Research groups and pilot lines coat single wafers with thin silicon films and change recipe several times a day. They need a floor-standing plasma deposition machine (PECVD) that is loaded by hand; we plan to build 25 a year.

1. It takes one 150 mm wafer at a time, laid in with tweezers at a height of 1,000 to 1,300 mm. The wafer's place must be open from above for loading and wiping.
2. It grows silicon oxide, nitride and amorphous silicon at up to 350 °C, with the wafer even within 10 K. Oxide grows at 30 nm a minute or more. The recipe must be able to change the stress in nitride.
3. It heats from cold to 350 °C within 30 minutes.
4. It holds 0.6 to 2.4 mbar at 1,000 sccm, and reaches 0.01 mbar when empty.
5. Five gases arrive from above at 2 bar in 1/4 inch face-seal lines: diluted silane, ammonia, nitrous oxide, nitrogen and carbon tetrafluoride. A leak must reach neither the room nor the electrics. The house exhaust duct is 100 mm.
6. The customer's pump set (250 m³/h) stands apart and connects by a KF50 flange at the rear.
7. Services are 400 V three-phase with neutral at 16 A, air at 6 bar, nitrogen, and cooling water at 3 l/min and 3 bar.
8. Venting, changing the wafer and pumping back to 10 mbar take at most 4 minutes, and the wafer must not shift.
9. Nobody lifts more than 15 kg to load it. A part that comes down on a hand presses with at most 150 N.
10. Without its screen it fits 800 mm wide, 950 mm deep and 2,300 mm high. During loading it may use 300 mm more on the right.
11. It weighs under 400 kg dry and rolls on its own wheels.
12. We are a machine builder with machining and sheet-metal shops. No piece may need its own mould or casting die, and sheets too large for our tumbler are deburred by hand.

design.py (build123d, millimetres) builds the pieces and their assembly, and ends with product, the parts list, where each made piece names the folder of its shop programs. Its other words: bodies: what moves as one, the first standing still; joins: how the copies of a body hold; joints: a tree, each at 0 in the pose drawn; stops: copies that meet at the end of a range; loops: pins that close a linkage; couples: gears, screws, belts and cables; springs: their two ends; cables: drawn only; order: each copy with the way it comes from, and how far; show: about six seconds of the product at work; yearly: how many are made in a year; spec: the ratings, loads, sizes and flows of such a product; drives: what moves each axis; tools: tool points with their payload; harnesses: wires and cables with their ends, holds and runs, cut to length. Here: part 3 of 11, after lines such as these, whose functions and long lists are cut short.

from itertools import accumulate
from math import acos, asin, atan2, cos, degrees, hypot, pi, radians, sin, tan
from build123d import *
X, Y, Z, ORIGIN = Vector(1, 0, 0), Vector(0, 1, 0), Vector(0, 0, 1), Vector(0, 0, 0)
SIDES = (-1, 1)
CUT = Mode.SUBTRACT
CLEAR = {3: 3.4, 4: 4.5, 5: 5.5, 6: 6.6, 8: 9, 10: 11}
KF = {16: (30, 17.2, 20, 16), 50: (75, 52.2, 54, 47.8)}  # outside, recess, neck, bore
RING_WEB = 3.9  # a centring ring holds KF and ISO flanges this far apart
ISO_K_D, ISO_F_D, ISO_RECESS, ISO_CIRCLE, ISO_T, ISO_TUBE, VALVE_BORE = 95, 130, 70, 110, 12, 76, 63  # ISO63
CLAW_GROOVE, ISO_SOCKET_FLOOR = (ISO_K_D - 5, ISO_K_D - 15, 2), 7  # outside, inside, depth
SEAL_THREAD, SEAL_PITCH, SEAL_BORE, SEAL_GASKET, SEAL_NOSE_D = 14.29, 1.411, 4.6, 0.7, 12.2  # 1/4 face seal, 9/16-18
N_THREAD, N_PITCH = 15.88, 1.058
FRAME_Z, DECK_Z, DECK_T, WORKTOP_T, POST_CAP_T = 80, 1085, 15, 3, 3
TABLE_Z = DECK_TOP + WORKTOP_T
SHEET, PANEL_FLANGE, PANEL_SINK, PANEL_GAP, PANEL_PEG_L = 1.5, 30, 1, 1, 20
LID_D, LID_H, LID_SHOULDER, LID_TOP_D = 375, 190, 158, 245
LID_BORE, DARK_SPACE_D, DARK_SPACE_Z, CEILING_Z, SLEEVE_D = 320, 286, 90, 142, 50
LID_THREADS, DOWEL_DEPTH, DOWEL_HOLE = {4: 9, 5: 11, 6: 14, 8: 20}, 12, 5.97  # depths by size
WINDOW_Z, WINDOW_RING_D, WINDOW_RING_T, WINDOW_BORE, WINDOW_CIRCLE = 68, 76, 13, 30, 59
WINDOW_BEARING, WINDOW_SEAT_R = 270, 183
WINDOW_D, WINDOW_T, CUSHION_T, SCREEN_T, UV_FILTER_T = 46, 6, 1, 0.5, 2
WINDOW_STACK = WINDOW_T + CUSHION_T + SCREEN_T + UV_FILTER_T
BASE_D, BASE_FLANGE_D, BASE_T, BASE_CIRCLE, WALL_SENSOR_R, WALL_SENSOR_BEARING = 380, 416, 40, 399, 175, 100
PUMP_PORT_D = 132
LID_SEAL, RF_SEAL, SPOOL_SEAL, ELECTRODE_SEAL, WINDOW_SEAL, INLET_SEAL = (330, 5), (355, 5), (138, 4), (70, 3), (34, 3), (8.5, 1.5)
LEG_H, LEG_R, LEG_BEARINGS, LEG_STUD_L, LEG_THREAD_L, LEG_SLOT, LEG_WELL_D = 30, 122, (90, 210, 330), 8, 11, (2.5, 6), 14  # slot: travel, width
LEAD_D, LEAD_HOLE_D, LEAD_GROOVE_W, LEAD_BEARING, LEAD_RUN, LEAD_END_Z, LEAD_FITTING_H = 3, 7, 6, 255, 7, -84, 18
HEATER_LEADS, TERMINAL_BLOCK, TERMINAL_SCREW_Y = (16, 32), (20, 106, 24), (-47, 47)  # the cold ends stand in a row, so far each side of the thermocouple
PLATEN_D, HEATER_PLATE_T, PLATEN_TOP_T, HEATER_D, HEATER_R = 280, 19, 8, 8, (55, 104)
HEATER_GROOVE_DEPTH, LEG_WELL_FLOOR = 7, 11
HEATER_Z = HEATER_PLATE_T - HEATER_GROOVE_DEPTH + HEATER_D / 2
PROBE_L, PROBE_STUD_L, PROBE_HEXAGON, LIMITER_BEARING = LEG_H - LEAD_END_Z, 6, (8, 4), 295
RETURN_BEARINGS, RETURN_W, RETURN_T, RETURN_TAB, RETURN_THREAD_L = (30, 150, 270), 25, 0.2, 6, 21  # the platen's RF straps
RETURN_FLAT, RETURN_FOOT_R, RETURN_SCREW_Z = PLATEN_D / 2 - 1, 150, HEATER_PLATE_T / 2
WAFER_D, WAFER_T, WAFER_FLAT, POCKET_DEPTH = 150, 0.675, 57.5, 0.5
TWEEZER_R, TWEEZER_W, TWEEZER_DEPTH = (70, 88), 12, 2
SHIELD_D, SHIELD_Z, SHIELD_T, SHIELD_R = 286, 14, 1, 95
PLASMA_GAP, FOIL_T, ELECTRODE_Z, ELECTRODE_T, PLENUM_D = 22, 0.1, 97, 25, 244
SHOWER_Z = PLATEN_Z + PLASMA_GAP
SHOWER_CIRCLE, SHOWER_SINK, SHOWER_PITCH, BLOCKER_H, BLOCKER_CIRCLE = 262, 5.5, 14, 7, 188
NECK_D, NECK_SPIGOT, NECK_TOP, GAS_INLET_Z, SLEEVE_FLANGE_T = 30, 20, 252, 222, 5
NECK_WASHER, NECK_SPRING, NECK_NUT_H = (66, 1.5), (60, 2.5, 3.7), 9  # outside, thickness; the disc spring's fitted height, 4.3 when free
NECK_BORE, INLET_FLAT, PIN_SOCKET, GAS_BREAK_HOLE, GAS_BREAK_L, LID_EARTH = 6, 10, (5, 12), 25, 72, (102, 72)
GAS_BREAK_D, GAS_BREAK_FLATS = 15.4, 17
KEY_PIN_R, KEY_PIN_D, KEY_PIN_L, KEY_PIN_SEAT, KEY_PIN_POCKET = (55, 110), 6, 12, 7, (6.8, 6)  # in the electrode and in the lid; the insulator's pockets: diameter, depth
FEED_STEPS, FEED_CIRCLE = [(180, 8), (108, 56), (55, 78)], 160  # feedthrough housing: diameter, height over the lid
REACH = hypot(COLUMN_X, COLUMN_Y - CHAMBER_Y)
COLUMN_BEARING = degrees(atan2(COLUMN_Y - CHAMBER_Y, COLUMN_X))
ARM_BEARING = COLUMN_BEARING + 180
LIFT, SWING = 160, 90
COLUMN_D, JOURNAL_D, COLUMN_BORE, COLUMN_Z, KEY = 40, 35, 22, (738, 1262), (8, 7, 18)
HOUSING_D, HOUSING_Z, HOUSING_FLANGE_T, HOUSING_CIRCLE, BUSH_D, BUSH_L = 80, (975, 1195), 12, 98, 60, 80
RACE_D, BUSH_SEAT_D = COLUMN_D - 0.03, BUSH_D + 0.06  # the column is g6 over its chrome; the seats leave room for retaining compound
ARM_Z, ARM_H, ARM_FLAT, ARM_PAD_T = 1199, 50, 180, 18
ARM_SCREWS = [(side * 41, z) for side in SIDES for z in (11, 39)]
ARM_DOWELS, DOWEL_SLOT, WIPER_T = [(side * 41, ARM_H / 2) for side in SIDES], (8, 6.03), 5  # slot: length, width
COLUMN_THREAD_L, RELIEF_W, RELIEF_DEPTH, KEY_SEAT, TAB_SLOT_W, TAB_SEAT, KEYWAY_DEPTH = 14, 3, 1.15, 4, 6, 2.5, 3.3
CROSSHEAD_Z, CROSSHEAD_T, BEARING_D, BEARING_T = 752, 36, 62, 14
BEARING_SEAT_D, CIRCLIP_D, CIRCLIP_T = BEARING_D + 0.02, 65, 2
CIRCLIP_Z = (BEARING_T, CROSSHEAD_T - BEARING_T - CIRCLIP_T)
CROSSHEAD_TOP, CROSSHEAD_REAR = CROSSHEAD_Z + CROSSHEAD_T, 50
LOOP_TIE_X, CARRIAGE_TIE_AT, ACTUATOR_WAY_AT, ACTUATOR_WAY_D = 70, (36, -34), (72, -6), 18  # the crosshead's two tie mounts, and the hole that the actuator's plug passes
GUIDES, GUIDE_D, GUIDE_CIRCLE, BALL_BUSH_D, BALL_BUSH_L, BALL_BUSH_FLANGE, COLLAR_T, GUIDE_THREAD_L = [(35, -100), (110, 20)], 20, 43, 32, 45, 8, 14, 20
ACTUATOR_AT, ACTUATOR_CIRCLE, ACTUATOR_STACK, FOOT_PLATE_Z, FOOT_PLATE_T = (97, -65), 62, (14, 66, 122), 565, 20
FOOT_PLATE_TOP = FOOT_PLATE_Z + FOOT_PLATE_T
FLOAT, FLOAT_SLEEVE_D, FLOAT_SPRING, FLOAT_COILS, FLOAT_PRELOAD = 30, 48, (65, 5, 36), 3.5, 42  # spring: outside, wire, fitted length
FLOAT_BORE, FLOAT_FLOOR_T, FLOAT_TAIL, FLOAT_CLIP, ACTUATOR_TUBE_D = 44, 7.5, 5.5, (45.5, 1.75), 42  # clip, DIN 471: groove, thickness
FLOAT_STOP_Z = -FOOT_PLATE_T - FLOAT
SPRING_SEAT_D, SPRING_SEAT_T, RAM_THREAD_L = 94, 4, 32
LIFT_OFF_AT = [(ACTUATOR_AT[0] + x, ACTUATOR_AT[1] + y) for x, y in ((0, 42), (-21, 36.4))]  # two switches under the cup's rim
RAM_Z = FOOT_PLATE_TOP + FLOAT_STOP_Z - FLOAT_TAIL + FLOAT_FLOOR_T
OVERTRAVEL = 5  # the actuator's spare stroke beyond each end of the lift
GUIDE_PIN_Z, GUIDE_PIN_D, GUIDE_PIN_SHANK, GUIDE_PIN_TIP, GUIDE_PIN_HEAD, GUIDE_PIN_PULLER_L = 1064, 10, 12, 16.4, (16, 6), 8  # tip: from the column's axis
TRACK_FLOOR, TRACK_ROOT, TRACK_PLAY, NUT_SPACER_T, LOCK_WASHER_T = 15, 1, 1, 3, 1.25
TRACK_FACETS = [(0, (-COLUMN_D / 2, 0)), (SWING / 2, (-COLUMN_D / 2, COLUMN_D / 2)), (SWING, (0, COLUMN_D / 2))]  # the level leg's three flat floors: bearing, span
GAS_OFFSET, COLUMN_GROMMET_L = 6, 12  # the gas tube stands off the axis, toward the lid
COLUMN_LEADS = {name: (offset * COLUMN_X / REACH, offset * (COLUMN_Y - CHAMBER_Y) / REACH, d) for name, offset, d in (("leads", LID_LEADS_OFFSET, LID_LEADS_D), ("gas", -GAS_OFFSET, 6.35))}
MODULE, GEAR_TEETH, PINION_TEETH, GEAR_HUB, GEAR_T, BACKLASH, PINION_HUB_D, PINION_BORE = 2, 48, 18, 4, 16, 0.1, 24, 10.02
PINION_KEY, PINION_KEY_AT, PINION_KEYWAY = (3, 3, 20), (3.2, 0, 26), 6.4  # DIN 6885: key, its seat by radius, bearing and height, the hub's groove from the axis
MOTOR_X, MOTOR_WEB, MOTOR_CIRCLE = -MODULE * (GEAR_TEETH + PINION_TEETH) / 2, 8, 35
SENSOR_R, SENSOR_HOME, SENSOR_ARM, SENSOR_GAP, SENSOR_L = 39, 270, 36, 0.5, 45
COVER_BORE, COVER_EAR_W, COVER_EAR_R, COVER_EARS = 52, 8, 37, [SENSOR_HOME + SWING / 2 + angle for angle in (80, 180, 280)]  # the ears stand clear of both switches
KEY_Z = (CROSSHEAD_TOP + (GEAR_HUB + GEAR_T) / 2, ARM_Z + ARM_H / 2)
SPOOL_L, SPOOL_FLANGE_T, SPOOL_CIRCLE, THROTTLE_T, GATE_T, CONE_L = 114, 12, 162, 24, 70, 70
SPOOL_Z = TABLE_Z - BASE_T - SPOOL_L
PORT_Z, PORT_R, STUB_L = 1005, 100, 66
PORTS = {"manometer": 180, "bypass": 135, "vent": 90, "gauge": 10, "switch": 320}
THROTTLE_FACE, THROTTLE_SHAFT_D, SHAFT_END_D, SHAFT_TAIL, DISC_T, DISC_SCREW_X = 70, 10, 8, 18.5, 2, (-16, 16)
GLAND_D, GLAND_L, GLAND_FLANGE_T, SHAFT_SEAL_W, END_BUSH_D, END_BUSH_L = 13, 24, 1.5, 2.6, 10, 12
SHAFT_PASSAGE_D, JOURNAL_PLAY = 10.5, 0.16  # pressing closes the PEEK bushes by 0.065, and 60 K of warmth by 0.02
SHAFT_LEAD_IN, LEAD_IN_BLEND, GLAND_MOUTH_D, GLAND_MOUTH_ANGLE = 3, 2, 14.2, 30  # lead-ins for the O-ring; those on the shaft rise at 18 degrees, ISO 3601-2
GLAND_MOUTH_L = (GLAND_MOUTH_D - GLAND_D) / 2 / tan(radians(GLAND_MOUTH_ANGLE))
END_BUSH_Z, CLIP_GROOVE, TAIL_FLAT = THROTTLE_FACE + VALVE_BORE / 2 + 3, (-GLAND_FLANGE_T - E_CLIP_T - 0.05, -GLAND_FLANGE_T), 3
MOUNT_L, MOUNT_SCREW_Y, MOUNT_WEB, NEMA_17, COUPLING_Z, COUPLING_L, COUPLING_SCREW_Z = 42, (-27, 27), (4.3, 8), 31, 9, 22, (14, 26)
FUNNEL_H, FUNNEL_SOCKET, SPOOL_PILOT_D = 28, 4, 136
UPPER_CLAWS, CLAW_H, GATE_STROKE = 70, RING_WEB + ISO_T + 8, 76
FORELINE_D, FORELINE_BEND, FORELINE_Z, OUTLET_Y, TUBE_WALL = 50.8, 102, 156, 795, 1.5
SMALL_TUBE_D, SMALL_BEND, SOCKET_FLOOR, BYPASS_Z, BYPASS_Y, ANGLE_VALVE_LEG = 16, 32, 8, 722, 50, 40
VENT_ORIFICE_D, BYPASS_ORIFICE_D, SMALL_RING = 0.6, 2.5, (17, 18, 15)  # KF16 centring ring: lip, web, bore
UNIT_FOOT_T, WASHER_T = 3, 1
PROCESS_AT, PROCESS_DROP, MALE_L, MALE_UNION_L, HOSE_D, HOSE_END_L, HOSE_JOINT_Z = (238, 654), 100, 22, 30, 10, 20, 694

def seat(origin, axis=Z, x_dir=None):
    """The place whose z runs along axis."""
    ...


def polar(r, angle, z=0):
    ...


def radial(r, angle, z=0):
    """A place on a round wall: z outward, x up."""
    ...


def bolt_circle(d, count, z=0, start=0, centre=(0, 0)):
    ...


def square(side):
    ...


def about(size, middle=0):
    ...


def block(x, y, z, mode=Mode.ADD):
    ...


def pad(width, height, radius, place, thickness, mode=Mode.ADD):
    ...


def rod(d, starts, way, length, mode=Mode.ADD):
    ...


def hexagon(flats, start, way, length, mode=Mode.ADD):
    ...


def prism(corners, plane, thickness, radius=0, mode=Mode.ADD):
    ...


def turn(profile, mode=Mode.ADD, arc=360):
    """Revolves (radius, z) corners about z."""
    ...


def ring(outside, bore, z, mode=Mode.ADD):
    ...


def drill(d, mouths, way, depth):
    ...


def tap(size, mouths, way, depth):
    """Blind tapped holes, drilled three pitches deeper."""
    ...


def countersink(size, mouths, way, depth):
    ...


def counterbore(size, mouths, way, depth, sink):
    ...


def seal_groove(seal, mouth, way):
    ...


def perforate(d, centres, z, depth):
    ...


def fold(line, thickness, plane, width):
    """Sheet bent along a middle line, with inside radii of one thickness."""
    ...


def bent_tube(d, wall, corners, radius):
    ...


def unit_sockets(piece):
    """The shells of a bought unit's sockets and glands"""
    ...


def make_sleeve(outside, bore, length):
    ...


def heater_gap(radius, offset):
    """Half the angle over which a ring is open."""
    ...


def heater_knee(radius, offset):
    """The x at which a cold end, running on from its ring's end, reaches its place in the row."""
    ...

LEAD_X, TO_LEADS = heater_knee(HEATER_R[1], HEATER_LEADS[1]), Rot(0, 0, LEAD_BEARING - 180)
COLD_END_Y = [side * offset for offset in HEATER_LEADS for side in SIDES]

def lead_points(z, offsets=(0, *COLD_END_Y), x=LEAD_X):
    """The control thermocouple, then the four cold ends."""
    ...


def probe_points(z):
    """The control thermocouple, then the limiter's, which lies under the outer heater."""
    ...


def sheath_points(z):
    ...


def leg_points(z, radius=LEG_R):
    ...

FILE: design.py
def make_wall_sensor():
    """Reads the base's temperature under the lid's O-ring; its lead leaves along x."""
    with BuildPart() as sensor:
        rod(6, [ORIGIN], -Z, 10)
        hexagon(10, ORIGIN, Z, 5)
        rod(9, [5 * Z], Z, 10)
        rod(5, [10 * Z], X, 12)
    return sensor.part


def make_pillar():
    """Stainless, so that a platen leg passes only 13 W to the cooled base; drilled through to vent both threads."""
    with BuildPart() as pillar:
        hexagon(10, ORIGIN, Z, LEG_H)
        rod(5, [ORIGIN], -Z, LEG_STUD_L)
        drill(5, [LEG_H * Z], -Z, LEG_THREAD_L)
        Hole(0.5)
    return pillar.part


def cold_end_grooves(z):
    """The inner ring's cold ends lie in these, from its groove to the row."""
    offsets = COLD_END_Y[:2]
    return list(zip(lead_points(z, offsets, heater_knee(HEATER_R[0], HEATER_LEADS[0])), lead_points(z, offsets)))


def groove_outlets():
    """One for each cold end, and a vent for the groove between the inner ring's ends."""
    return lead_points(0, COLD_END_Y) + lead_points(0, [0], -HEATER_R[0])


def leg_slots(z):
    """Radial, for the platen grows 1 at the legs when hot."""
    return list(zip(*(leg_points(z, radius) for radius in about(LEG_SLOT[0], LEG_R))))


def straight_slots(ends, width, depth):
    with BuildSketch(Plane.XY.offset(ends[0][0].Z)) as slots:
        for start, end in ends:
            middle, run = (start + end) / 2, end - start
            with Locations((middle.X, middle.Y)):
                SlotCenterToCenter(run.length, width, rotation=degrees(atan2(run.Y, run.X)))
    extrude(slots.sketch, depth, dir=Z, mode=CUT)


def heater_section(radius, plane):
    """A round floor and upright walls, to the plate's face. It has 2% less area than the round heater, which is pressed flush and so fills it."""
    with BuildSketch(plane) as section:
        with Locations((radius, 0)):
            Circle(HEATER_D / 2)
            Rectangle(HEATER_D, HEATER_D, align=(Align.CENTER, Align.MIN))
        with Locations((radius, HEATER_PLATE_T - HEATER_Z)):
            Rectangle(2 * HEATER_D, HEATER_D, align=(Align.CENTER, Align.MIN), mode=CUT)
    return section.sketch


def make_heater_plate():
    with BuildPart() as plate:
        rod(PLATEN_D, [ORIGIN], Z, HEATER_PLATE_T)
        for radius in HEATER_R:
            revolve(heater_section(radius, Plane(HEATER_Z * Z, X, -Y)), Axis.Z, mode=CUT)
        straight_slots(cold_end_grooves(HEATER_Z - LEAD_GROOVE_W / 2), LEAD_GROOVE_W, HEATER_D)
        drill(LEAD_HOLE_D, groove_outlets(), Z, HEATER_PLATE_T)
        tap(5, probe_points(0), Z, PROBE_STUD_L + 1)
        drill(LEG_WELL_D, leg_points(LEG_WELL_FLOOR), Z, HEATER_PLATE_T)
        straight_slots(leg_slots(0), LEG_SLOT[1], LEG_WELL_FLOOR)
        for bearing in RETURN_BEARINGS:
            flat = radial(RETURN_FLAT, bearing, RETURN_SCREW_Z)
            pad(2 * HEATER_PLATE_T, 2 * RETURN_W, 1, flat, 2, CUT)
            tap(5, [flat.position], -polar(1, bearing), RETURN_THREAD_L)
    return plate.part


def make_heater(radius, offset):
    """A sheathed ring as pressed into its groove, open on its -x side, where two thin cold ends run to the row and down through the base."""
    gap, knee_x, foot = heater_gap(radius, offset), heater_knee(radius, offset), LEAD_END_Z - LEG_H - HEATER_Z
    with BuildPart() as heater:
        revolve(heater_section(radius, Plane.XZ.rotated((0, 0, gap - 180))), Axis.Z, 360 - 2 * gap)
        for side in SIDES:
            level = [(x, side * offset, 0) for x in sorted({knee_x, LEAD_X}, reverse=True)]
            bent_tube(LEAD_D, 0, [polar(radius, 180 - side * gap), *level, (LEAD_X, side * offset, foot)], 5)
    return heater.part


def make_lead_fitting():
    """Screws into the base over an O-ring; its nut squeezes a second one onto the sheath."""
    with BuildPart() as fitting:
        rod(8, [ORIGIN], -Z, 6)
        rod(14, [ORIGIN], Z, 3)
        hexagon(11, 3 * Z, Z, 5)
        rod(9, [8 * Z], Z, 2)
        hexagon(10, 10 * Z, Z, LEAD_FITTING_H - 10)
        seal_groove(INLET_SEAL, ORIGIN, Z)
        Hole(LEAD_D / 2)
    return fitting.part


def make_heater_terminals():
    """Each cold end's seal and pin lie in a covered cell of their own; the control thermocouple's lead leaves through the middle."""
    width, length, high = TERMINAL_BLOCK
    with BuildPart() as terminals:
        pad(width, length, 4, Pos(), UNIT_FOOT_T)
        pad(width, 2 * HEATER_LEADS[1] + 16, 2, Pos(), high)
        drill(LEAD_D, [y * Y for y in COLD_END_Y], Z, -LEAD_END_Z - BASE_T - LEG_H)
        drill(4, [(-width / 2, y, high / 2) for y in COLD_END_Y], X, 5)  # to the clamping screws
        drill(8, [ORIGIN], Z, high)
        drill(CLEAR[5], [y * Y for y in TERMINAL_SCREW_Y], Z, high)
    return terminals.part


def make_platen_top():
    with BuildPart() as top:
        turn([(0, 0), (PLATEN_D / 2, 0), (PLATEN_D / 2, PLATEN_TOP_T - 1), (PLATEN_D / 2 - 1, PLATEN_TOP_T), (0, PLATEN_TOP_T)])
        drill(WAFER_D + 1, [PLATEN_TOP_T * Z], -Z, POCKET_DEPTH)  # wafer pocket 150
        with BuildSketch(Plane.XY.offset(PLATEN_TOP_T)):  # tweezers get under the wafer here
            with Locations((0, -sum(TWEEZER_R) / 2)):
                SlotCenterToCenter(TWEEZER_R[1] - TWEEZER_R[0], TWEEZER_W, rotation=90)
        extrude(amount=-TWEEZER_DEPTH, mode=CUT)
        drill(LEG_WELL_D, leg_points(0), Z, PLATEN_TOP_T)
    return top.part


def make_thermocouple():
    """The junction lies in the M5 stud, and the hexagon bears on the platen at z = 0; a slot vents the thread."""
    flats, high = PROBE_HEXAGON
    with BuildPart() as probe:
        rod(5, [ORIGIN], Z, PROBE_STUD_L)
        hexagon(flats, ORIGIN, -Z, high)
        rod(LEAD_D, [ORIGIN], -Z, PROBE_L)
        block((1.9, flats), about(0.6), (-0.5, PROBE_STUD_L), CUT)
    return probe.part


def make_return_strap():
    """Takes the RF current from the platen's rim to the base, and leans with the platen's growth; drawn about the chamber's axis."""
    upright, screw_z = RETURN_FLAT + RETURN_T / 2, LEG_H + RETURN_SCREW_Z
    with BuildPart() as strap:
        fold([(RETURN_FOOT_R + RETURN_TAB, RETURN_T / 2), (upright, RETURN_T / 2), (upright, screw_z + RETURN_TAB)], RETURN_T, Plane.XZ, RETURN_W)
        drill(CLEAR[5], [RETURN_FOOT_R * X], Z, RETURN_T)
        drill(CLEAR[5], [(RETURN_FLAT, 0, screw_z)], X, RETURN_T)
    return strap.part


def make_wafer():
    with BuildPart() as wafer:
        rod(WAFER_D, [ORIGIN], Z, WAFER_T)
        block(about(WAFER_D), (-WAFER_D, -((WAFER_D**2 - WAFER_FLAT**2) ** 0.5) / 2), (0, WAFER_T), CUT)
    return wafer.part


def make_heat_shield():
    with BuildPart() as shield:
        rod(SHIELD_D, [ORIGIN], Z, SHIELD_T)
        drill(CLEAR[4], leg_points(0, SHIELD_R), Z, SHIELD_T)
        drill(LEG_WELL_D, leg_points(0), Z, SHIELD_T)
        drill(LEAD_HOLE_D, sheath_points(0), Z, SHIELD_T)
        for bearing in RETURN_BEARINGS:
            pad(14, RETURN_W + 6, 2, Rot(0, 0, bearing) * Pos(SHIELD_D / 2, 0), SHIELD_T, CUT)
    return shield.part


def make_shield_spacer():
    with BuildPart() as spacer:
        ring(10, CLEAR[4], (0, SHIELD_Z))
    return spacer.part


# ---------------------------------------------------------------- Lid

def make_lid():
    """Turned from solid; the upper step of its bore is the electrode's dark-space shield, and the threads on top take eye bolts while it is handled.
    Anodised outside only: the bore, the whole sealing face, the window's seat and the lands under housing and earth lug are masked, so the RF returns through bare metal."""
    with BuildPart() as lid:
        turn([(LID_BORE / 2, 0), (LID_D / 2 - 1, 0), (LID_D / 2, 1), (LID_D / 2, LID_SHOULDER), (LID_TOP_D / 2, LID_H), (SLEEVE_D / 2, LID_H),
              (SLEEVE_D / 2, CEILING_Z), (DARK_SPACE_D / 2, CEILING_Z), (DARK_SPACE_D / 2, DARK_SPACE_Z), (LID_BORE / 2, DARK_SPACE_Z)])
        fillet(lid.edges().filter_by(GeomType.CIRCLE).filter_by_position(Axis.Z, LID_SHOULDER, LID_SHOULDER), 3)
        seal_groove(ELECTRODE_SEAL, CEILING_Z * Z, Z)
        tap(6, bolt_circle(FEED_CIRCLE, 8, LID_H), -Z, LID_THREADS[6])
        tap(5, [polar(*LID_EARTH, LID_H)], -Z, LID_THREADS[5])
        drill(KEY_PIN_D, [(KEY_PIN_R[1], 0, CEILING_Z)], Z, KEY_PIN_SEAT)
        place = radial(WINDOW_SEAT_R, WINDOW_BEARING, WINDOW_Z)
        drill(WINDOW_RING_D + 1, [place.position], -Y, 20)
        drill(WINDOW_BORE, [place.position], Y, 30)
        seal_groove(WINDOW_SEAL, place.position, Y)
        tap(4, [(place * Pos(hole)).position for hole in bolt_circle(WINDOW_CIRCLE, 6)], Y, LID_THREADS[4])
        out = polar(1, COLUMN_BEARING)
        pad(ARM_H + 40, 130, 5, radial(ARM_FLAT, COLUMN_BEARING, ARM_Z - TABLE_Z + ARM_H / 2 + 20), 20, CUT)  # the arm's flat and ledge
        flat = Rot(0, 0, COLUMN_BEARING) * Pos(ARM_FLAT, 0, ARM_Z - TABLE_Z)
        tap(8, [(flat * Pos(0, y, z)).position for y, z in ARM_SCREWS], -out, LID_THREADS[8])
        drill(DOWEL_HOLE, [(flat * Pos(0, y, z)).position for y, z in ARM_DOWELS], -out, DOWEL_DEPTH)
    return lid.part


def make_window_ring():
    with BuildPart() as holder:
        turn([(WINDOW_D / 2 + 0.25, 0), (WINDOW_RING_D / 2, 0), (WINDOW_RING_D / 2, WINDOW_RING_T - 1), (WINDOW_RING_D / 2 - 1, WINDOW_RING_T), (WINDOW_BORE / 2 + 2, WINDOW_RING_T),
              (WINDOW_BORE / 2, WINDOW_RING_T - 2), (WINDOW_BORE / 2, WINDOW_STACK), (WINDOW_D / 2 + 0.25, WINDOW_STACK)])
        counterbore(4, bolt_circle(WINDOW_CIRCLE, 6, WINDOW_RING_T), -Z, WINDOW_RING_T, 4.5)
    return holder.part


def make_window():
    with BuildPart() as window:
        rod(WINDOW_D, [ORIGIN], Z, WINDOW_T)
    return window.part


def make_uv_filter():
    """Polycarbonate, outside the screen: it stops the plasma's ultraviolet, which the quartz lets through"""
    with BuildPart() as pane:
        rod(WINDOW_D, [ORIGIN], Z, UV_FILTER_T)
    return pane.part


def hole_rings(pitch, rings):
    """One hole in the middle, and six more on each ring outward."""
    return [ORIGIN] + [hole for k in range(1, rings + 1) for hole in bolt_circle(2 * pitch * k, 6 * k)]


def make_window_screen():
    """Keeps the RF field in"""
    with BuildPart() as screen:
        rod(WINDOW_D, [ORIGIN], Z, SCREEN_T)
        perforate(3.2, hole_rings(4.2, 3), 0, SCREEN_T)
    return screen.part


def make_insulator():
    """A pin in each face keys the electrode to the lid, so the neck's nut can't turn the gas inlet away"""
    high, (pocket_d, pocket_depth) = CEILING_Z - ELECTRODE_Z - ELECTRODE_T, KEY_PIN_POCKET
    with BuildPart() as insulator:
        ring(DARK_SPACE_D - 1, NECK_D + 1, (0, high))
        chamfer(insulator.edges().filter_by(GeomType.CIRCLE), 1)
        turn([(0, 0), (NECK_D / 2 + 10, 0), (NECK_D / 2, 10), (0, 10)], CUT)  # clears the neck's weld
        drill(pocket_d, [KEY_PIN_R[0] * X], Z, pocket_depth)
        drill(pocket_d, [(KEY_PIN_R[1], 0, high)], -Z, pocket_depth)
    return insulator.part


def make_spring_pin():
    """ISO 8752, sprung into its hole; being hollow, it leaves no air under it"""
    with BuildPart() as pin:
        ring(KEY_PIN_D + 0.08, KEY_PIN_D - 2.4, (0, KEY_PIN_L))
        chamfer(pin.edges().filter_by(GeomType.CIRCLE).group_by(SortBy.RADIUS)[-1], 0.5)
        block((0, KEY_PIN_D), about(1), (0, KEY_PIN_L), CUT)
    return pin.part

def make_backing_electrode():
    with BuildPart() as electrode:
        ring(PLATEN_D, NECK_SPIGOT, (0, ELECTRODE_T))
        seal_groove(ELECTRODE_SEAL, ELECTRODE_T * Z, -Z)
        drill(KEY_PIN_D, [(KEY_PIN_R[0], 0, ELECTRODE_T)], -Z, KEY_PIN_SEAT)
        tap(5, bolt_circle(SHOWER_CIRCLE, 12), Z, 10)
        tap(4, bolt_circle(BLOCKER_CIRCLE, 6), Z, 11)
    return electrode.part


def make_electrode_neck():
    """Brings gas and RF down through the lid; its M30 x 1.5 ring nut draws the electrode onto the insulator. The welding jig sets the inlet to the electrode's pin."""
    inlet, top = GAS_INLET_Z - ELECTRODE_Z, NECK_TOP - ELECTRODE_Z
    with BuildPart() as neck:
        turn([(0, 0), (NECK_SPIGOT / 2 - 0.025, 0), (NECK_SPIGOT / 2 - 0.025, ELECTRODE_T), (NECK_D / 2, ELECTRODE_T), (NECK_D / 2, inlet - 13), (12, inlet - 10), (12, top), (0, top)])
        ring(NECK_D, NECK_D - 2 * RELIEF_DEPTH, (LID_H - ELECTRODE_Z - RELIEF_W, LID_H - ELECTRODE_Z), CUT)
        drill(NECK_BORE, [ORIGIN], Z, inlet + NECK_BORE)
        block((INLET_FLAT, 15), about(24), about(16, inlet), CUT)
        drill(8, [(INLET_FLAT, 0, inlet)], -X, 7)
        drill(7, [(INLET_FLAT, 0, inlet)], -X, INLET_FLAT)
        drill(PIN_SOCKET[0], [top * Z], -Z, PIN_SOCKET[1])  # for the contact band round the N jack's pin
    return neck.part


def make_neck_sleeve():
    with BuildPart() as sleeve:
        ring(SLEEVE_D - 0.2, NECK_D + 0.2, (CEILING_Z - LID_H + 1, 0))
        ring(70, NECK_D + 0.2, (0, SLEEVE_FLANGE_T))
    return sleeve.part


def make_neck_washer():
    """Spreads the disc spring's edge over the sleeve's flange"""
    with BuildPart() as washer:
        ring(NECK_WASHER[0], NECK_D + 0.5, (0, NECK_WASHER[1]))
    return washer.part


def make_neck_disc_spring():
    """Keeps about 4 kN on the electrode's seals while the neck grows and the sleeve creeps"""
    (outside, thick, high), bore = NECK_SPRING, NECK_D / 2 + 0.25
    with BuildPart() as spring:
        turn([(bore, high), (bore, high - thick), (outside / 2 - 1, 0), (outside / 2, 0), (outside / 2, thick), (bore + 1, high)])
    return spring.part


def make_blocker_plate():
    with BuildPart() as blocker:
        rod(BLOCKER_CIRCLE + 12, [ORIGIN], Z, BLOCKER_H)
        drill(BLOCKER_CIRCLE - 12, [BLOCKER_H * Z], -Z, 4)
        drill(CLEAR[4], bolt_circle(BLOCKER_CIRCLE, 6), Z, BLOCKER_H)
        perforate(2, [hole for k in (1, 2, 3) for hole in bolt_circle((4 * k - 1) * SHOWER_PITCH, 6 * k)], 0, BLOCKER_H)
    return blocker.part


def make_foil_gasket():
    """Carries the RF from electrode to showerhead; its embossed peaks are drawn flat"""
    with BuildPart() as foil:
        ring(PLATEN_D - 2, PLENUM_D + 2, (0, FOIL_T))
        drill(CLEAR[5], bolt_circle(SHOWER_CIRCLE, 12), Z, FOIL_T)
    return foil.part


def make_showerhead():
    high = ELECTRODE_Z - FOIL_T - SHOWER_Z
    with BuildPart() as shower:
        turn([(0, 0), (PLATEN_D / 2 - 1, 0), (PLATEN_D / 2, 1), (PLATEN_D / 2, high), (PLENUM_D / 2, high), (PLENUM_D / 2, 4), (0, 4)])
        counterbore(5, bolt_circle(SHOWER_CIRCLE, 12), Z, high, SHOWER_SINK)
        perforate(1, hole_rings(SHOWER_PITCH, 8), 0, 4)
    return shower.part


def make_feedthrough_housing():
    (flange_d, flange_h), (drum_d, drum_h), (boss_d, boss_h) = FEED_STEPS
    with BuildPart() as housing:
        turn([(46, 0), (flange_d / 2, 0), (flange_d / 2, flange_h - 1), (flange_d / 2 - 1, flange_h), (drum_d / 2, flange_h), (drum_d / 2, drum_h - 2), (drum_d / 2 - 2, drum_h),
              (boss_d / 2, drum_h), (boss_d / 2, boss_h - 1), (boss_d / 2 - 1, boss_h), (8, boss_h), (8, boss_h - 8), (20, boss_h - 8), (20, drum_h - 8), (46, drum_h - 8)])
        countersink(6, bolt_circle(FEED_CIRCLE, 8, flange_h), -Z, flange_h)
        drill(GAS_BREAK_HOLE, [(GAS_INLET_Z - LID_H) * Z], polar(1, COLUMN_BEARING), drum_d)
    return housing.part


def make_gas_break():
    """An alumina tube brazed between two 316L ends: a stud for the neck, and a 1/4 face seal male. Each end has its hexagon, so no torque passes the ceramic; a box spanner reaches the inner one through the housing."""
    with BuildPart() as gas_break:
        rod(8, [ORIGIN], -Z, 6)
        rod(GAS_BREAK_D, [ORIGIN], Z, 2.5)
        hexagon(GAS_BREAK_FLATS, 2.5 * Z, Z, 5.5)
        rod(13.5, [8 * Z], Z, 22)
        rod(GAS_BREAK_D, [30 * Z], Z, 20)
        face_seal_male(GAS_BREAK_L * Z, -Z)
        seal_groove(INLET_SEAL, ORIGIN, Z)
        Hole(2)
        drill(SEAL_BORE, [GAS_BREAK_L * Z], -Z, MALE_L)
    return gas_break.part


def make_inlet_grommet():
    """Closes the housing round the gas break's earthed end, and yields to its place; z = 0 is the housing's outside"""
    with BuildPart() as grommet:
        ring(GAS_BREAK_HOLE + 0.6, GAS_BREAK_D - 0.2, (-8, 0))
        ring(GAS_BREAK_HOLE + 5, GAS_BREAK_D - 0.2, (0, 2))
        ring(GAS_BREAK_HOLE - 3, GAS_BREAK_D + 3, (-8, -1), CUT)
    return grommet.part


def n_jack(z):
    """N jack, 5/8-24."""
    rod(N_THREAD, [z * Z], Z, 15)
    drill(8.7, [(z + 15) * Z], -Z, 9.1)
    ring(3, 1.65, (z + 5.9, z + 11))


def make_rf_jack(pin):
    with BuildPart() as jack:
        rod(3, [ORIGIN], -Z, pin)
        rod(16, [ORIGIN], -Z, 8)
        hexagon(22, ORIGIN, Z, 7)
        n_jack(7)
    return jack.part


def make_contact_band():
    """Its louvres press on the jack's pin and take up the neck's offset"""
    r = PIN_SOCKET[0] / 2 + 0.03
    with BuildPart() as band:
        turn([(r, 0), (r, 1.5), (1.6, 4.5), (r, 7.5), (r, 9), (r - 0.3, 9), (r - 0.3, 7.5), (1.3, 4.5), (r - 0.3, 1.5), (r - 0.3, 0)])
        with Locations((0, 0, 4.5)):
            with PolarLocations(r, 8):
                Box(4, 0.4, 7.6, mode=CUT)
        block((0, 2 * r), about(0.4), (0, 9), CUT)
    return band.part


def make_rf_plug():
    with BuildPart() as plug:
        turn([(0, 0), (11, 0), (11, 18), (8, 20), (8, 26), (0, 26)])
        pad(18, 18, 3, Pos(0, 0, 26), 18)
        rod(12, [(9, 0, 35)], X, 16)
        drill(N_THREAD, [ORIGIN], Z, 12)
    return plug.part


# ---------------------------------------------------------------- Hoist

def keyed_bore(height):
    drill(JOURNAL_D + 0.03, [ORIGIN], Z, height)
    block((0, JOURNAL_D / 2 + KEYWAY_DEPTH), about(KEY[0]), (0, height), CUT)


def key_shape(size, place, mode=Mode.ADD):
    width, high, length = size
    with BuildSketch(Plane(place)) as outline:
        SlotOverall(length, width)
    extrude(outline.sketch, high, mode=mode)


def make_key(size):
    with BuildPart() as key:
        key_shape(size, Pos())
    return key.part


def make_lid_arm():
    """From the column, along x, to the flat on the lid. One dowel locates the lid; the other stands in a slot, and only keeps it level."""
    face = REACH - ARM_FLAT
    with BuildPart() as arm:
        rod(60, [ORIGIN], Z, ARM_H)
        block((0, face), about(60), (0, ARM_H))
        block((face - ARM_PAD_T, face), about(102), (0, ARM_H))
        fillet([edge for edge in arm.edges().filter_by(Axis.Z) if edge.center().X > 1 and abs(edge.center().Y) < 31], 4)
        keyed_bore(ARM_H)
        drill(CLEAR[8], [(face, y, z) for y, z in ARM_SCREWS], -X, ARM_PAD_T)
        drill(6, [(face, *ARM_DOWELS[0])], -X, ARM_PAD_T)
        with BuildSketch(Plane.YZ.offset(face)):
            with Locations(ARM_DOWELS[1]):
                SlotOverall(*DOWEL_SLOT)
        extrude(amount=-ARM_PAD_T, mode=CUT)
    return arm.part


def track_leg(along, across):
    """Its root is round, so that it starts no crack in the quench."""
    with BuildPart() as leg:
        if across == GUIDE_PIN_D:
            key_shape((across, GUIDE_PIN_D, along), Pos())
        else:
            pad(along, across, GUIDE_PIN_D / 2, Pos(), GUIDE_PIN_D)
        fillet(leg.edges().group_by(Axis.Z)[0], TRACK_ROOT)
    return leg.part


def make_column():
    """Hollow for the lid's leads; M35 x 1.5 at both ends. The guide pin runs in an L-shaped track: the lid swings only when up, stops at home and out, and comes down only over its seal.
    Between the journals it is the ball bushes' hardened race"""
    low, high = COLUMN_Z
    with BuildPart() as column:
        ring(JOURNAL_D, COLUMN_BORE, (0, high - low))
        ring(RACE_D, COLUMN_BORE, (CROSSHEAD_TOP + GEAR_HUB + GEAR_T - low, ARM_Z - low))
        chamfer(column.edges().group_by(Axis.Z)[0] + column.edges().group_by(Axis.Z)[-1], 1)
        for z in KEY_Z:
            key_shape(KEY, radial(JOURNAL_D / 2 - KEY_SEAT, 0, z - low), CUT)
        for end, inward in ((0, 1), (high - low, -1)):
            ring(JOURNAL_D, JOURNAL_D - 2 * RELIEF_DEPTH, about(RELIEF_W, end + inward * (COLUMN_THREAD_L + RELIEF_W / 2)), CUT)
            with BuildSketch(Plane(radial(JOURNAL_D / 2 - TAB_SEAT, 0, end))):  # for the lock washer's tab
                SlotCenterToCenter(2 * COLUMN_THREAD_L + 1, TAB_SLOT_W)
            extrude(amount=3, mode=CUT)
        level, wide = GUIDE_PIN_Z - LIFT - low, GUIDE_PIN_D + 2 * TRACK_PLAY
        add(radial(TRACK_FLOOR, SWING, level + LIFT / 2) * track_leg(LIFT + wide, GUIDE_PIN_D), mode=CUT)
        for bearing, (start, end) in TRACK_FACETS:
            add(radial(TRACK_FLOOR, bearing, level) * Pos(0, (start + end) / 2) * track_leg(wide, end - start + GUIDE_PIN_D), mode=CUT)
    return column.part


def make_guide_pin():
    """Pressed into the column housing up to its head, which is tapped for a puller"""
    nose, shank, (head_d, head_t) = GUIDE_PIN_D / 2 - 0.04, GUIDE_PIN_SHANK / 2 + 0.015, GUIDE_PIN_HEAD
    step, collar = COLUMN_D / 2 + 3 - GUIDE_PIN_TIP, HOUSING_D / 2 - GUIDE_PIN_TIP
    with BuildPart() as pin:
        turn([(0, 0), (nose - 0.3, 0), (nose, 0.3), (nose, step), (shank, step + 2), (shank, collar), (head_d / 2, collar), (head_d / 2, collar + head_t), (0, collar + head_t)])
        tap(5, [(collar + head_t) * Z], -Z, GUIDE_PIN_PULLER_L)
    return pin.part


def make_column_grommet():
    """Grips the leads at a mouth of the column, so that they flex in their loop below and not at the lid"""
    with BuildPart() as grommet:
        rod(COLUMN_BORE + 0.6, [ORIGIN], Z, COLUMN_GROMMET_L)
        for x, y, d in COLUMN_LEADS.values():
            drill(round(0.96 * d, 1), [(x, y)], Z, COLUMN_GROMMET_L)
            with Locations(seat((x, y), Z, (x, y, 0))):  # slit, so that it goes on from the side
                Box(COLUMN_BORE, 0.3, COLUMN_GROMMET_L, align=(Align.MIN, Align.CENTER, Align.MIN), mode=CUT)
    return grommet.part


def make_lock_washer():
    """MB7, DIN 5406."""
    with BuildPart() as washer:
        ring(44, JOURNAL_D + 0.2, (0, LOCK_WASHER_T))
        block((JOURNAL_D / 2 - 2.3, JOURNAL_D / 2 + 1), about(5.8), (0, LOCK_WASHER_T))
        with PolarLocations(57 / 2, 13):
            Box(8, 5, LOCK_WASHER_T, align=(Align.MAX, Align.CENTER, Align.MIN))
    return washer.part


def make_nut_spacer():
    """Keeps lock washer and nut clear under the bearing cover"""
    with BuildPart() as spacer:
        ring(43, JOURNAL_D + 0.1, (0, NUT_SPACER_T))
    return spacer.part


def make_column_housing():
    """Its flange is bolted under the deck, at z = 0. Two linear and rotary ball bushes are bonded in with the column through them, which lines them up.
    Their ball rows stand 30 degrees each side of the guide pin, so the rows that carry the lid's overhang never meet the track."""
    low, high = (z - DECK_Z for z in HOUSING_Z)
    with BuildPart() as housing:
        ring(HOUSING_D, COLUMN_D + 4, (low, high))
        chamfer(housing.edges().group_by(Axis.Z)[-1].sort_by(SortBy.RADIUS)[-1], 2)
        ring(HOUSING_CIRCLE + 18, HOUSING_D, (-HOUSING_FLANGE_T, 0))
        drill(BUSH_SEAT_D, [low * Z], Z, BUSH_L)
        drill(BUSH_SEAT_D, [high * Z], -Z, BUSH_L + WIPER_T)
        chamfer([housing.edges().group_by(Axis.Z)[end].sort_by(SortBy.RADIUS)[0] for end in (0, -1)], 0.8)
        drill(CLEAR[8], bolt_circle(HOUSING_CIRCLE, 4), -Z, HOUSING_FLANGE_T)
        drill(GUIDE_PIN_SHANK, [(GUIDE_PIN_Z - DECK_Z) * Z], polar(1, ARM_BEARING + SWING), HOUSING_D)
    return housing.part


def cover_ear_points(z):
    return [polar(COVER_EAR_R, angle, z) for angle in COVER_EARS]

def make_crosshead():
    """Rides on the guide rods and carries the column's bearings and both drives"""
    with BuildPart() as crosshead:
        prism([(-96, -30), (10, -132), (70, -132), (140, -100), (140, CROSSHEAD_REAR), (-96, CROSSHEAD_REAR)], Plane.XY, CROSSHEAD_T, 20)
        tap(5, [(LOOP_TIE_X, CROSSHEAD_REAR, CROSSHEAD_T / 2)], -Y, 11)
        tap(5, [CARRIAGE_TIE_AT], Z, 11)
        drill(ACTUATOR_WAY_D, [ACTUATOR_WAY_AT], Z, CROSSHEAD_T)
        drill(BEARING_SEAT_D, [ORIGIN], Z, CROSSHEAD_T)  # 6007, H7
        tap(3, cover_ear_points(0), Z, 8)
        tap(3, cover_ear_points(CROSSHEAD_T), -Z, 8)
        for z in CIRCLIP_Z:
            drill(CIRCLIP_D, [(z - 0.05) * Z], Z, CIRCLIP_T + 0.1)  # DIN 472
        drill(BALL_BUSH_D, GUIDES, Z, CROSSHEAD_T)
        tap(5, [hole for guide in GUIDES for hole in bolt_circle(GUIDE_CIRCLE, 4, CROSSHEAD_T, 45, guide)], -Z, 11)
        drill(ACTUATOR_TUBE_D + 1, [ACTUATOR_AT], Z, CROSSHEAD_T)
        drill(CLEAR[5], bolt_circle(ACTUATOR_CIRCLE, 4, 0, 45, ACTUATOR_AT), Z, CROSSHEAD_T)
        drill(44, [MOTOR_X * X], Z, CROSSHEAD_T - MOTOR_WEB)
        drill(22, [MOTOR_X * X], Z, CROSSHEAD_T)
        drill(8, [polar(SENSOR_R, SENSOR_HOME + angle) for angle in (0, SWING)], Z, CROSSHEAD_T)
        drill(10, [polar(SENSOR_R, SENSOR_HOME + angle) for angle in (0, SWING)], Z, CROSSHEAD_T - 16)
        countersink(4, bolt_circle(MOTOR_CIRCLE, 4, CROSSHEAD_T, 45, (MOTOR_X, 0)), -Z, MOTOR_WEB)
    return crosshead.part


def make_circlip():
    with BuildPart() as circlip:
        ring(CIRCLIP_D, CIRCLIP_D - 10, (0, CIRCLIP_T))
        block((0, CIRCLIP_D), about(16), (0, CIRCLIP_T), CUT)
        drill(2.5, [polar(CIRCLIP_D / 2 - 3, side * 21) for side in SIDES], Z, CIRCLIP_T)
    return circlip.part


def make_bearing_cover():
    """Holds an outer ring against its circlip"""
    with BuildPart() as cover:
        with BuildSketch() as outline:
            Circle(BEARING_D / 2)
            for angle in COVER_EARS:
                with Locations(polar(COVER_EAR_R / 2, angle)):
                    SlotCenterToCenter(COVER_EAR_R, COVER_EAR_W, rotation=angle)
            fillet([corner for corner in outline.vertices() if Vector(corner).length < COVER_EAR_R], 2)
        extrude(amount=SHEET)
        drill(COVER_BORE, [ORIGIN], Z, SHEET)
        drill(CLEAR[3], cover_ear_points(0), Z, SHEET)
    return cover.part


def make_bearing_spacer():
    with BuildPart() as spacer:
        ring(43, JOURNAL_D + 0.1, (0, CROSSHEAD_T - 2 * BEARING_T))
    return spacer.part


def make_guide_rod():
    length = DECK_Z - FOOT_PLATE_TOP
    with BuildPart() as guide:
        rod(GUIDE_D, [ORIGIN], Z, length)
        chamfer(guide.edges().filter_by(GeomType.CIRCLE), 1)
        tap(10, [ORIGIN], Z, GUIDE_THREAD_L)
        tap(10, [length * Z], -Z, GUIDE_THREAD_L)
    return guide.part


def make_foot_plate():
    """Hangs on the guide rods; the actuator pushes off it."""
    with BuildPart() as plate:
        prism([(17, -122), (134, -104), (134, 38), (90, 38), (17, -80)], Plane.XY, FOOT_PLATE_T, 12)
        drill(CLEAR[10], GUIDES, Z, FOOT_PLATE_T)
        drill(FLOAT_SLEEVE_D + 0.5, [ACTUATOR_AT], Z, FOOT_PLATE_T)
        drill(8, LIFT_OFF_AT, Z, FOOT_PLATE_T)
    return plate.part


def make_float_sleeve():
    """A cup that hangs through the foot plate on its shoulder. The actuator stands on its floor and can't pull the lid down.
    A spring carries all but 130 N of the lid's weight, so a hand under the rim raises the cup, and either lift-off switch reverses the hoist"""
    outside, wire, fitted = FLOAT_SPRING
    bottom, (groove, clip_t) = FLOAT_STOP_Z - FLOAT_TAIL, FLOAT_CLIP
    with BuildPart() as sleeve:
        ring(SPRING_SEAT_D, FLOAT_BORE, (fitted, fitted + SPRING_SEAT_T))  # the lift-off switches see its rim
        ring(outside - 2 * wire - 1, FLOAT_BORE, (0, fitted))
        ring(FLOAT_SLEEVE_D, 10.5, (bottom, 0))
        drill(FLOAT_BORE, [ORIGIN], -Z, -bottom - FLOAT_FLOOR_T)
        ring(FLOAT_SLEEVE_D, groove, (FLOAT_STOP_Z - clip_t, FLOAT_STOP_Z + 0.1), CUT)
    return sleeve.part


def make_float_circlip():
    """Ends the lost motion; its upper face is z = 0"""
    groove, thick = FLOAT_CLIP
    with BuildPart() as circlip:
        ring(groove + 10, groove, (-thick, 0))
        block((0, groove), about(4), (-thick, 0), CUT)
        drill(2.5, [polar(groove / 2 + 3, side * 11) for side in SIDES], -Z, thick)
    return circlip.part


def make_float_spring():
    outside, wire, fitted = FLOAT_SPRING
    return make_sleeve(outside, outside - 2 * wire, fitted)


def make_ball_bush():
    with BuildPart() as bush:
        ring(BALL_BUSH_D - 0.02, GUIDE_D + 0.04, (BALL_BUSH_FLANGE - BALL_BUSH_L, 0))
        ring(54, GUIDE_D + 0.04, (0, BALL_BUSH_FLANGE))
        counterbore(5, bolt_circle(GUIDE_CIRCLE, 4, BALL_BUSH_FLANGE, 45), -Z, BALL_BUSH_FLANGE, 5.1)
    return bush.part


def make_stop_collar():
    with BuildPart() as collar:
        ring(32, GUIDE_D + 0.04, (0, COLLAR_T))
        drill(6, [COLLAR_T / 2 * Z], -X, 16)
    return collar.part


def make_sensor_holder():
    """Set on a guide rod; holds the down or the up switch, M8 x 1."""
    with BuildPart() as holder:
        pad(SENSOR_ARM + 26, 32, 6, Pos((SENSOR_ARM - 6) / 2, 0), COLLAR_T)
        drill(GUIDE_D + 0.04, [ORIGIN], Z, COLLAR_T)
        drill(8, [SENSOR_ARM * X], Z, COLLAR_T)
        drill(6, [COLLAR_T / 2 * Z], -X, 16)
    return holder.part


def make_proximity_switch():
    with BuildPart() as switch:
        rod(8, [ORIGIN], -Z, SENSOR_L)
    return switch.part


def make_actuator_case():
    """The push tube hangs from its flange through the crosshead, into the float sleeve; at full lift 80 of the rod stay in it."""
    with BuildPart() as case:
        ring(ACTUATOR_TUBE_D, 20.1, (RAM_Z + OVERTRAVEL + 1 - CROSSHEAD_TOP, 0))
        pad(56, 56, 5, Pos(), ACTUATOR_STACK[0])
        drill(5, bolt_circle(ACTUATOR_CIRCLE, 4, 0, 45), Z, 12)
    return case.part


def make_actuator_gear_head():
    with BuildPart() as gear_head:
        pad(56, 56, 8, Pos(0, 0, ACTUATOR_STACK[0]), ACTUATOR_STACK[1] - ACTUATOR_STACK[0])
    return gear_head.part


def make_actuator_motor():
    low, high = ACTUATOR_STACK[1:]
    with BuildPart() as motor:
        pad(52, 52, 3, Pos(0, 0, low), high - low)
        rod(7, [(x, -26, z + (low + high) / 2) for x, z in square(38)], -Y, 2)
        unit_sockets("Actuator motor")
    return motor.part


def make_actuator_rod():
    with BuildPart() as ram:
        rod(20, [ORIGIN], Z, CROSSHEAD_TOP - RAM_Z - OVERTRAVEL)
        drill(10, [ORIGIN], Z, RAM_THREAD_L)
    return ram.part


def make_swing_motor_case():
    with BuildPart() as case:
        turn([(0, -125), (19, -125), (19, -52), (21, -52), (21, 0), (10.98, 0), (10.98, 2), (0, 2)])
        drill(10.1, [2 * Z], -Z, 22)
        drill(4, bolt_circle(MOTOR_CIRCLE, 4, 0, 45), -Z, 10)
        unit_sockets("Swing motor case")
    return case.part


def make_swing_motor_shaft():
    with BuildPart() as shaft:
        rod(10, [-20 * Z], Z, 58)
        key_shape(PINION_KEY, radial(*PINION_KEY_AT), CUT)
    return shaft.part


def spur_teeth(teeth, z):
    """Involute teeth, 20 degrees."""
    pitch_r = MODULE * teeth / 2
    base_r, root_r, tip_r = pitch_r * cos(radians(20)), pitch_r - 1.25 * MODULE, pitch_r + MODULE
    start_r = max(base_r, root_r)

    def involute(r):
        return tan(acos(base_r / r)) - acos(base_r / r)

    def half_width(r):
        return degrees((pi * MODULE / 2 - BACKLASH) / (2 * pitch_r) + involute(pitch_r) - involute(r))

    radii = [start_r + (tip_r - start_r) * k / 4 for k in range(5)]
    with BuildSketch() as tooth:
        with BuildLine():
            flanks = [[polar(r, side * half_width(r)) for r in radii] for side in SIDES]
            for flank in flanks:
                Spline(*flank)
            ThreePointArc(flanks[0][-1], tip_r * X, flanks[1][-1])
            Polyline(flanks[0][0], *(polar(root_r - 1, side * half_width(start_r)) for side in SIDES), flanks[1][0])
        make_face()
    with BuildSketch(Plane.XY.offset(z)) as wheel:
        Circle(root_r)
        with PolarLocations(0, teeth):
            add(tooth.sketch)
    extrude(wheel.sketch, GEAR_T, dir=Z)


def make_swing_gear():
    with BuildPart() as gear:
        spur_teeth(GEAR_TEETH, GEAR_HUB)
        rod(43.5, [ORIGIN], Z, GEAR_HUB)
        keyed_bore(GEAR_HUB + GEAR_T)
        tap(4, [polar(SENSOR_R, SENSOR_HOME - ARM_BEARING, GEAR_HUB)], Z, 10)  # the home and out switches see this screw's head
    return gear.part


def make_swing_pinion():
    with BuildPart() as pinion:
        spur_teeth(PINION_TEETH, 0)
        rod(PINION_HUB_D, [GEAR_T * Z], Z, 10)
        drill(PINION_BORE, [ORIGIN], Z, GEAR_T + 10)
        block((0, PINION_KEYWAY), about(PINION_KEY[0]), (0, GEAR_T + 10), CUT)
        drill(4, [(GEAR_T + 5) * Z], X, PINION_HUB_D / 2)
    return pinion.part


# ---------------------------------------------------------------- Pumping line

def kf_face(size, neck=None):
    """A KF flange in section, from its bore round the face to the neck; the face is on z = 0 and the tube runs to +z."""
    outside, recess, usual_neck, bore = KF[size]
    neck = neck or usual_neck
    return [(bore / 2, 2.5), (recess / 2, 2.5), (recess / 2, 0), (outside / 2, 0), (outside / 2, 3), (neck / 2, 3 + (outside - neck) / 2 * tan(radians(15)))]


def kf_stub(size, length):
    neck, bore = KF[size][2:]
    with BuildPart() as stub:
        turn([*kf_face(size), (neck / 2, length), (bore / 2, length)])
    return stub.part


def make_port_stub():
    """KF16 flange on a long neck."""
    with BuildPart() as stub:
        add(kf_stub(16, STUB_L))
    return stub.part


def make_small_flange():
    """KF16 flange with a welding socket."""
    with BuildPart() as flange:
        add(kf_stub(16, SOCKET_FLOOR + 6))
        ring(SMALL_TUBE_D, SMALL_TUBE_D - 2 * TUBE_WALL, (2.5, SOCKET_FLOOR))
        drill(SMALL_TUBE_D + 0.1, [SOCKET_FLOOR * Z], Z, 6)
    return flange.part


def make_foreline_flange():
    """KF50 flange with a welding socket."""
    with BuildPart() as flange:
        add(kf_stub(50, SOCKET_FLOOR + 10))
        drill(FORELINE_D + 0.2, [SOCKET_FLOOR * Z], Z, 10)
    return flange.part


def make_valve_flange():
    """ISO-K63 flange with its claw groove and a welding socket."""
    outside, inside, depth = CLAW_GROOVE
    with BuildPart() as flange:
        ring(ISO_K_D, ISO_RECESS, (0, ISO_T))
        ring(outside, inside, (ISO_T - depth, ISO_T), CUT)
        drill(ISO_TUBE + 0.2, [ISO_SOCKET_FLOOR * Z], Z, ISO_T)
    return flange.part


def make_spool_funnel():
    """Narrows the pump port; its lip centres it under the chamber base, at z = 0."""
    rim, mouth, pilot, socket = SPOOL_CIRCLE / 2 + 8, PUMP_PORT_D / 2, SPOOL_PILOT_D / 2, ISO_TUBE / 2 + 0.1
    floor = FUNNEL_SOCKET - FUNNEL_H
    with BuildPart() as funnel:
        turn([(socket, -FUNNEL_H), (socket + 4, -FUNNEL_H), (mouth, -SPOOL_FLANGE_T), (rim - 1, -SPOOL_FLANGE_T), (rim, 1 - SPOOL_FLANGE_T), (rim, 0), (pilot, 0), (pilot, 1.5), (pilot - 0.5, 2),
              (mouth, 2), (mouth, -3), (ISO_RECESS / 2, floor + 2), (ISO_RECESS / 2, floor), (socket, floor)])
        seal_groove(SPOOL_SEAL, ORIGIN, -Z)
        drill(CLEAR[6], bolt_circle(SPOOL_CIRCLE, 6, 0, 45), -Z, SPOOL_FLANGE_T)
    return funnel.part


def make_port_spool():
    """The tube between funnel and valve flange, which carries the five small ports."""
    with BuildPart() as spool:
        ring(ISO_TUBE, ISO_RECESS, (ISO_SOCKET_FLOOR, SPOOL_L - FUNNEL_H + FUNNEL_SOCKET))
        for bearing in PORTS.values():
            drill(KF[16][2], [(PORT_Z - SPOOL_Z) * Z], polar(1, bearing), ISO_TUBE)
    return spool.part


def make_reducer_cone():
    """Welded between an ISO-K63 and a KF50 flange."""
    levels = (ISO_SOCKET_FLOOR, 22, CONE_L - 24, CONE_L - SOCKET_FLOOR)
    outside, inside = ([(d / 2, z) for d, z in zip((wide, wide, narrow, narrow), levels)] for wide, narrow in ((ISO_TUBE, FORELINE_D), (ISO_RECESS, KF[50][3])))
    with BuildPart() as cone:
        turn(outside + inside[::-1])
    return cone.part


def make_centring_ring(lip, web, bore):
    with BuildPart() as centring:
        ring(lip, bore, about(RING_WEB + 4))
        ring(web, bore, about(RING_WEB))
    return centring.part


def make_baffle_ring(d, holes):
    """A KF16 centring ring with a pierced wall across it"""
    with BuildPart() as baffle:
        add(make_centring_ring(*SMALL_RING))
        Cylinder(SMALL_RING[2] / 2, 1)
        perforate(d, holes, -0.5, 1)
    return baffle.part


def make_kf_clamp(size, side):
    """One half of a hinged clamp, on that side of y = 0; the wing nut is on the +y half."""
    outside, _, neck, _ = KF[size]
    bore, root, rim = neck / 2 + 1.5, outside / 2 + 2.25, outside / 2 + 7
    mouth, floor = (RING_WEB / 2 + 3 + (outside / 2 - r) * tan(radians(15)) for r in (bore, root))
    with BuildPart() as clamp:
        turn([(bore, mouth), (root, floor), (root, -floor), (bore, -mouth), (bore, -mouth - 2), (rim - 2, -mouth - 2), (rim, -mouth), (rim, mouth), (rim - 2, mouth + 2), (bore, mouth + 2)])
        block((rim - 2, rim + 11), about(16), about(10))
        rod(9, [(-rim - 1, 0, -5)], Z, 10)
        rod(8, [(rim + 6, 8, 0)], Y, 12)
        block(about(3, rim + 6), (14, 24), about(20))
        block(about(4 * rim), (0, side * 2 * rim), about(2 * rim), Mode.INTERSECT)
    return clamp.part


def make_claw():
    """Single claw for ISO-K63, drawn about the flange's axis; its heel stands on z = 0."""
    r, back = ISO_K_D / 2, RING_WEB + ISO_T
    with BuildPart() as claw:
        turn([(r + 0.5, 0), (ISO_F_D / 2, 0), (ISO_F_D / 2, CLAW_H), (r - 6.5, CLAW_H), (r - 6.5, back - 2), (r - 3, back - 2), (r - 3, back + 0.5), (r + 0.5, back + 0.5)], arc=20)
        drill(CLEAR[8], [ISO_CIRCLE / 2 * X], Z, CLAW_H)
    return claw.part

def make_throttle_body():
    """A wafer with ISO-F63 faces; the shaft comes in along x."""
    top = THROTTLE_T / 2
    with BuildPart() as body:
        Cylinder(ISO_F_D / 2, THROTTLE_T)
        prism([(-THROTTLE_FACE, -34), (-40, -50), (-40, 50), (-THROTTLE_FACE, 34)], Plane.XY.offset(-top), THROTTLE_T)
        Hole(VALVE_BORE / 2)
        drill(ISO_RECESS, [-top * Z, (top - 4.5) * Z], Z, 4.5)
        counterbore(8, bolt_circle(ISO_CIRCLE, 4, top, 45), -Z, THROTTLE_T, 9)
        drill(8, bolt_circle(ISO_CIRCLE, 4, top, UPPER_CLAWS), -Z, THROTTLE_T)
        drill(END_BUSH_D, [-THROTTLE_FACE * X], X, END_BUSH_Z + END_BUSH_L)  # the end bush stops on its floor
        drill(SHAFT_PASSAGE_D, [-THROTTLE_FACE * X], X, THROTTLE_FACE)
        drill(GLAND_D, [-THROTTLE_FACE * X], X, GLAND_L + SHAFT_SEAL_W)
        with Locations(seat(-THROTTLE_FACE * X, X)):
            Cone(GLAND_MOUTH_D / 2, GLAND_D / 2, GLAND_MOUTH_L, align=(Align.CENTER, Align.CENTER, Align.MIN), mode=CUT)
        tap(5, [(-THROTTLE_FACE, y, 0) for y in MOUNT_SCREW_Y], X, 11)
    return body.part
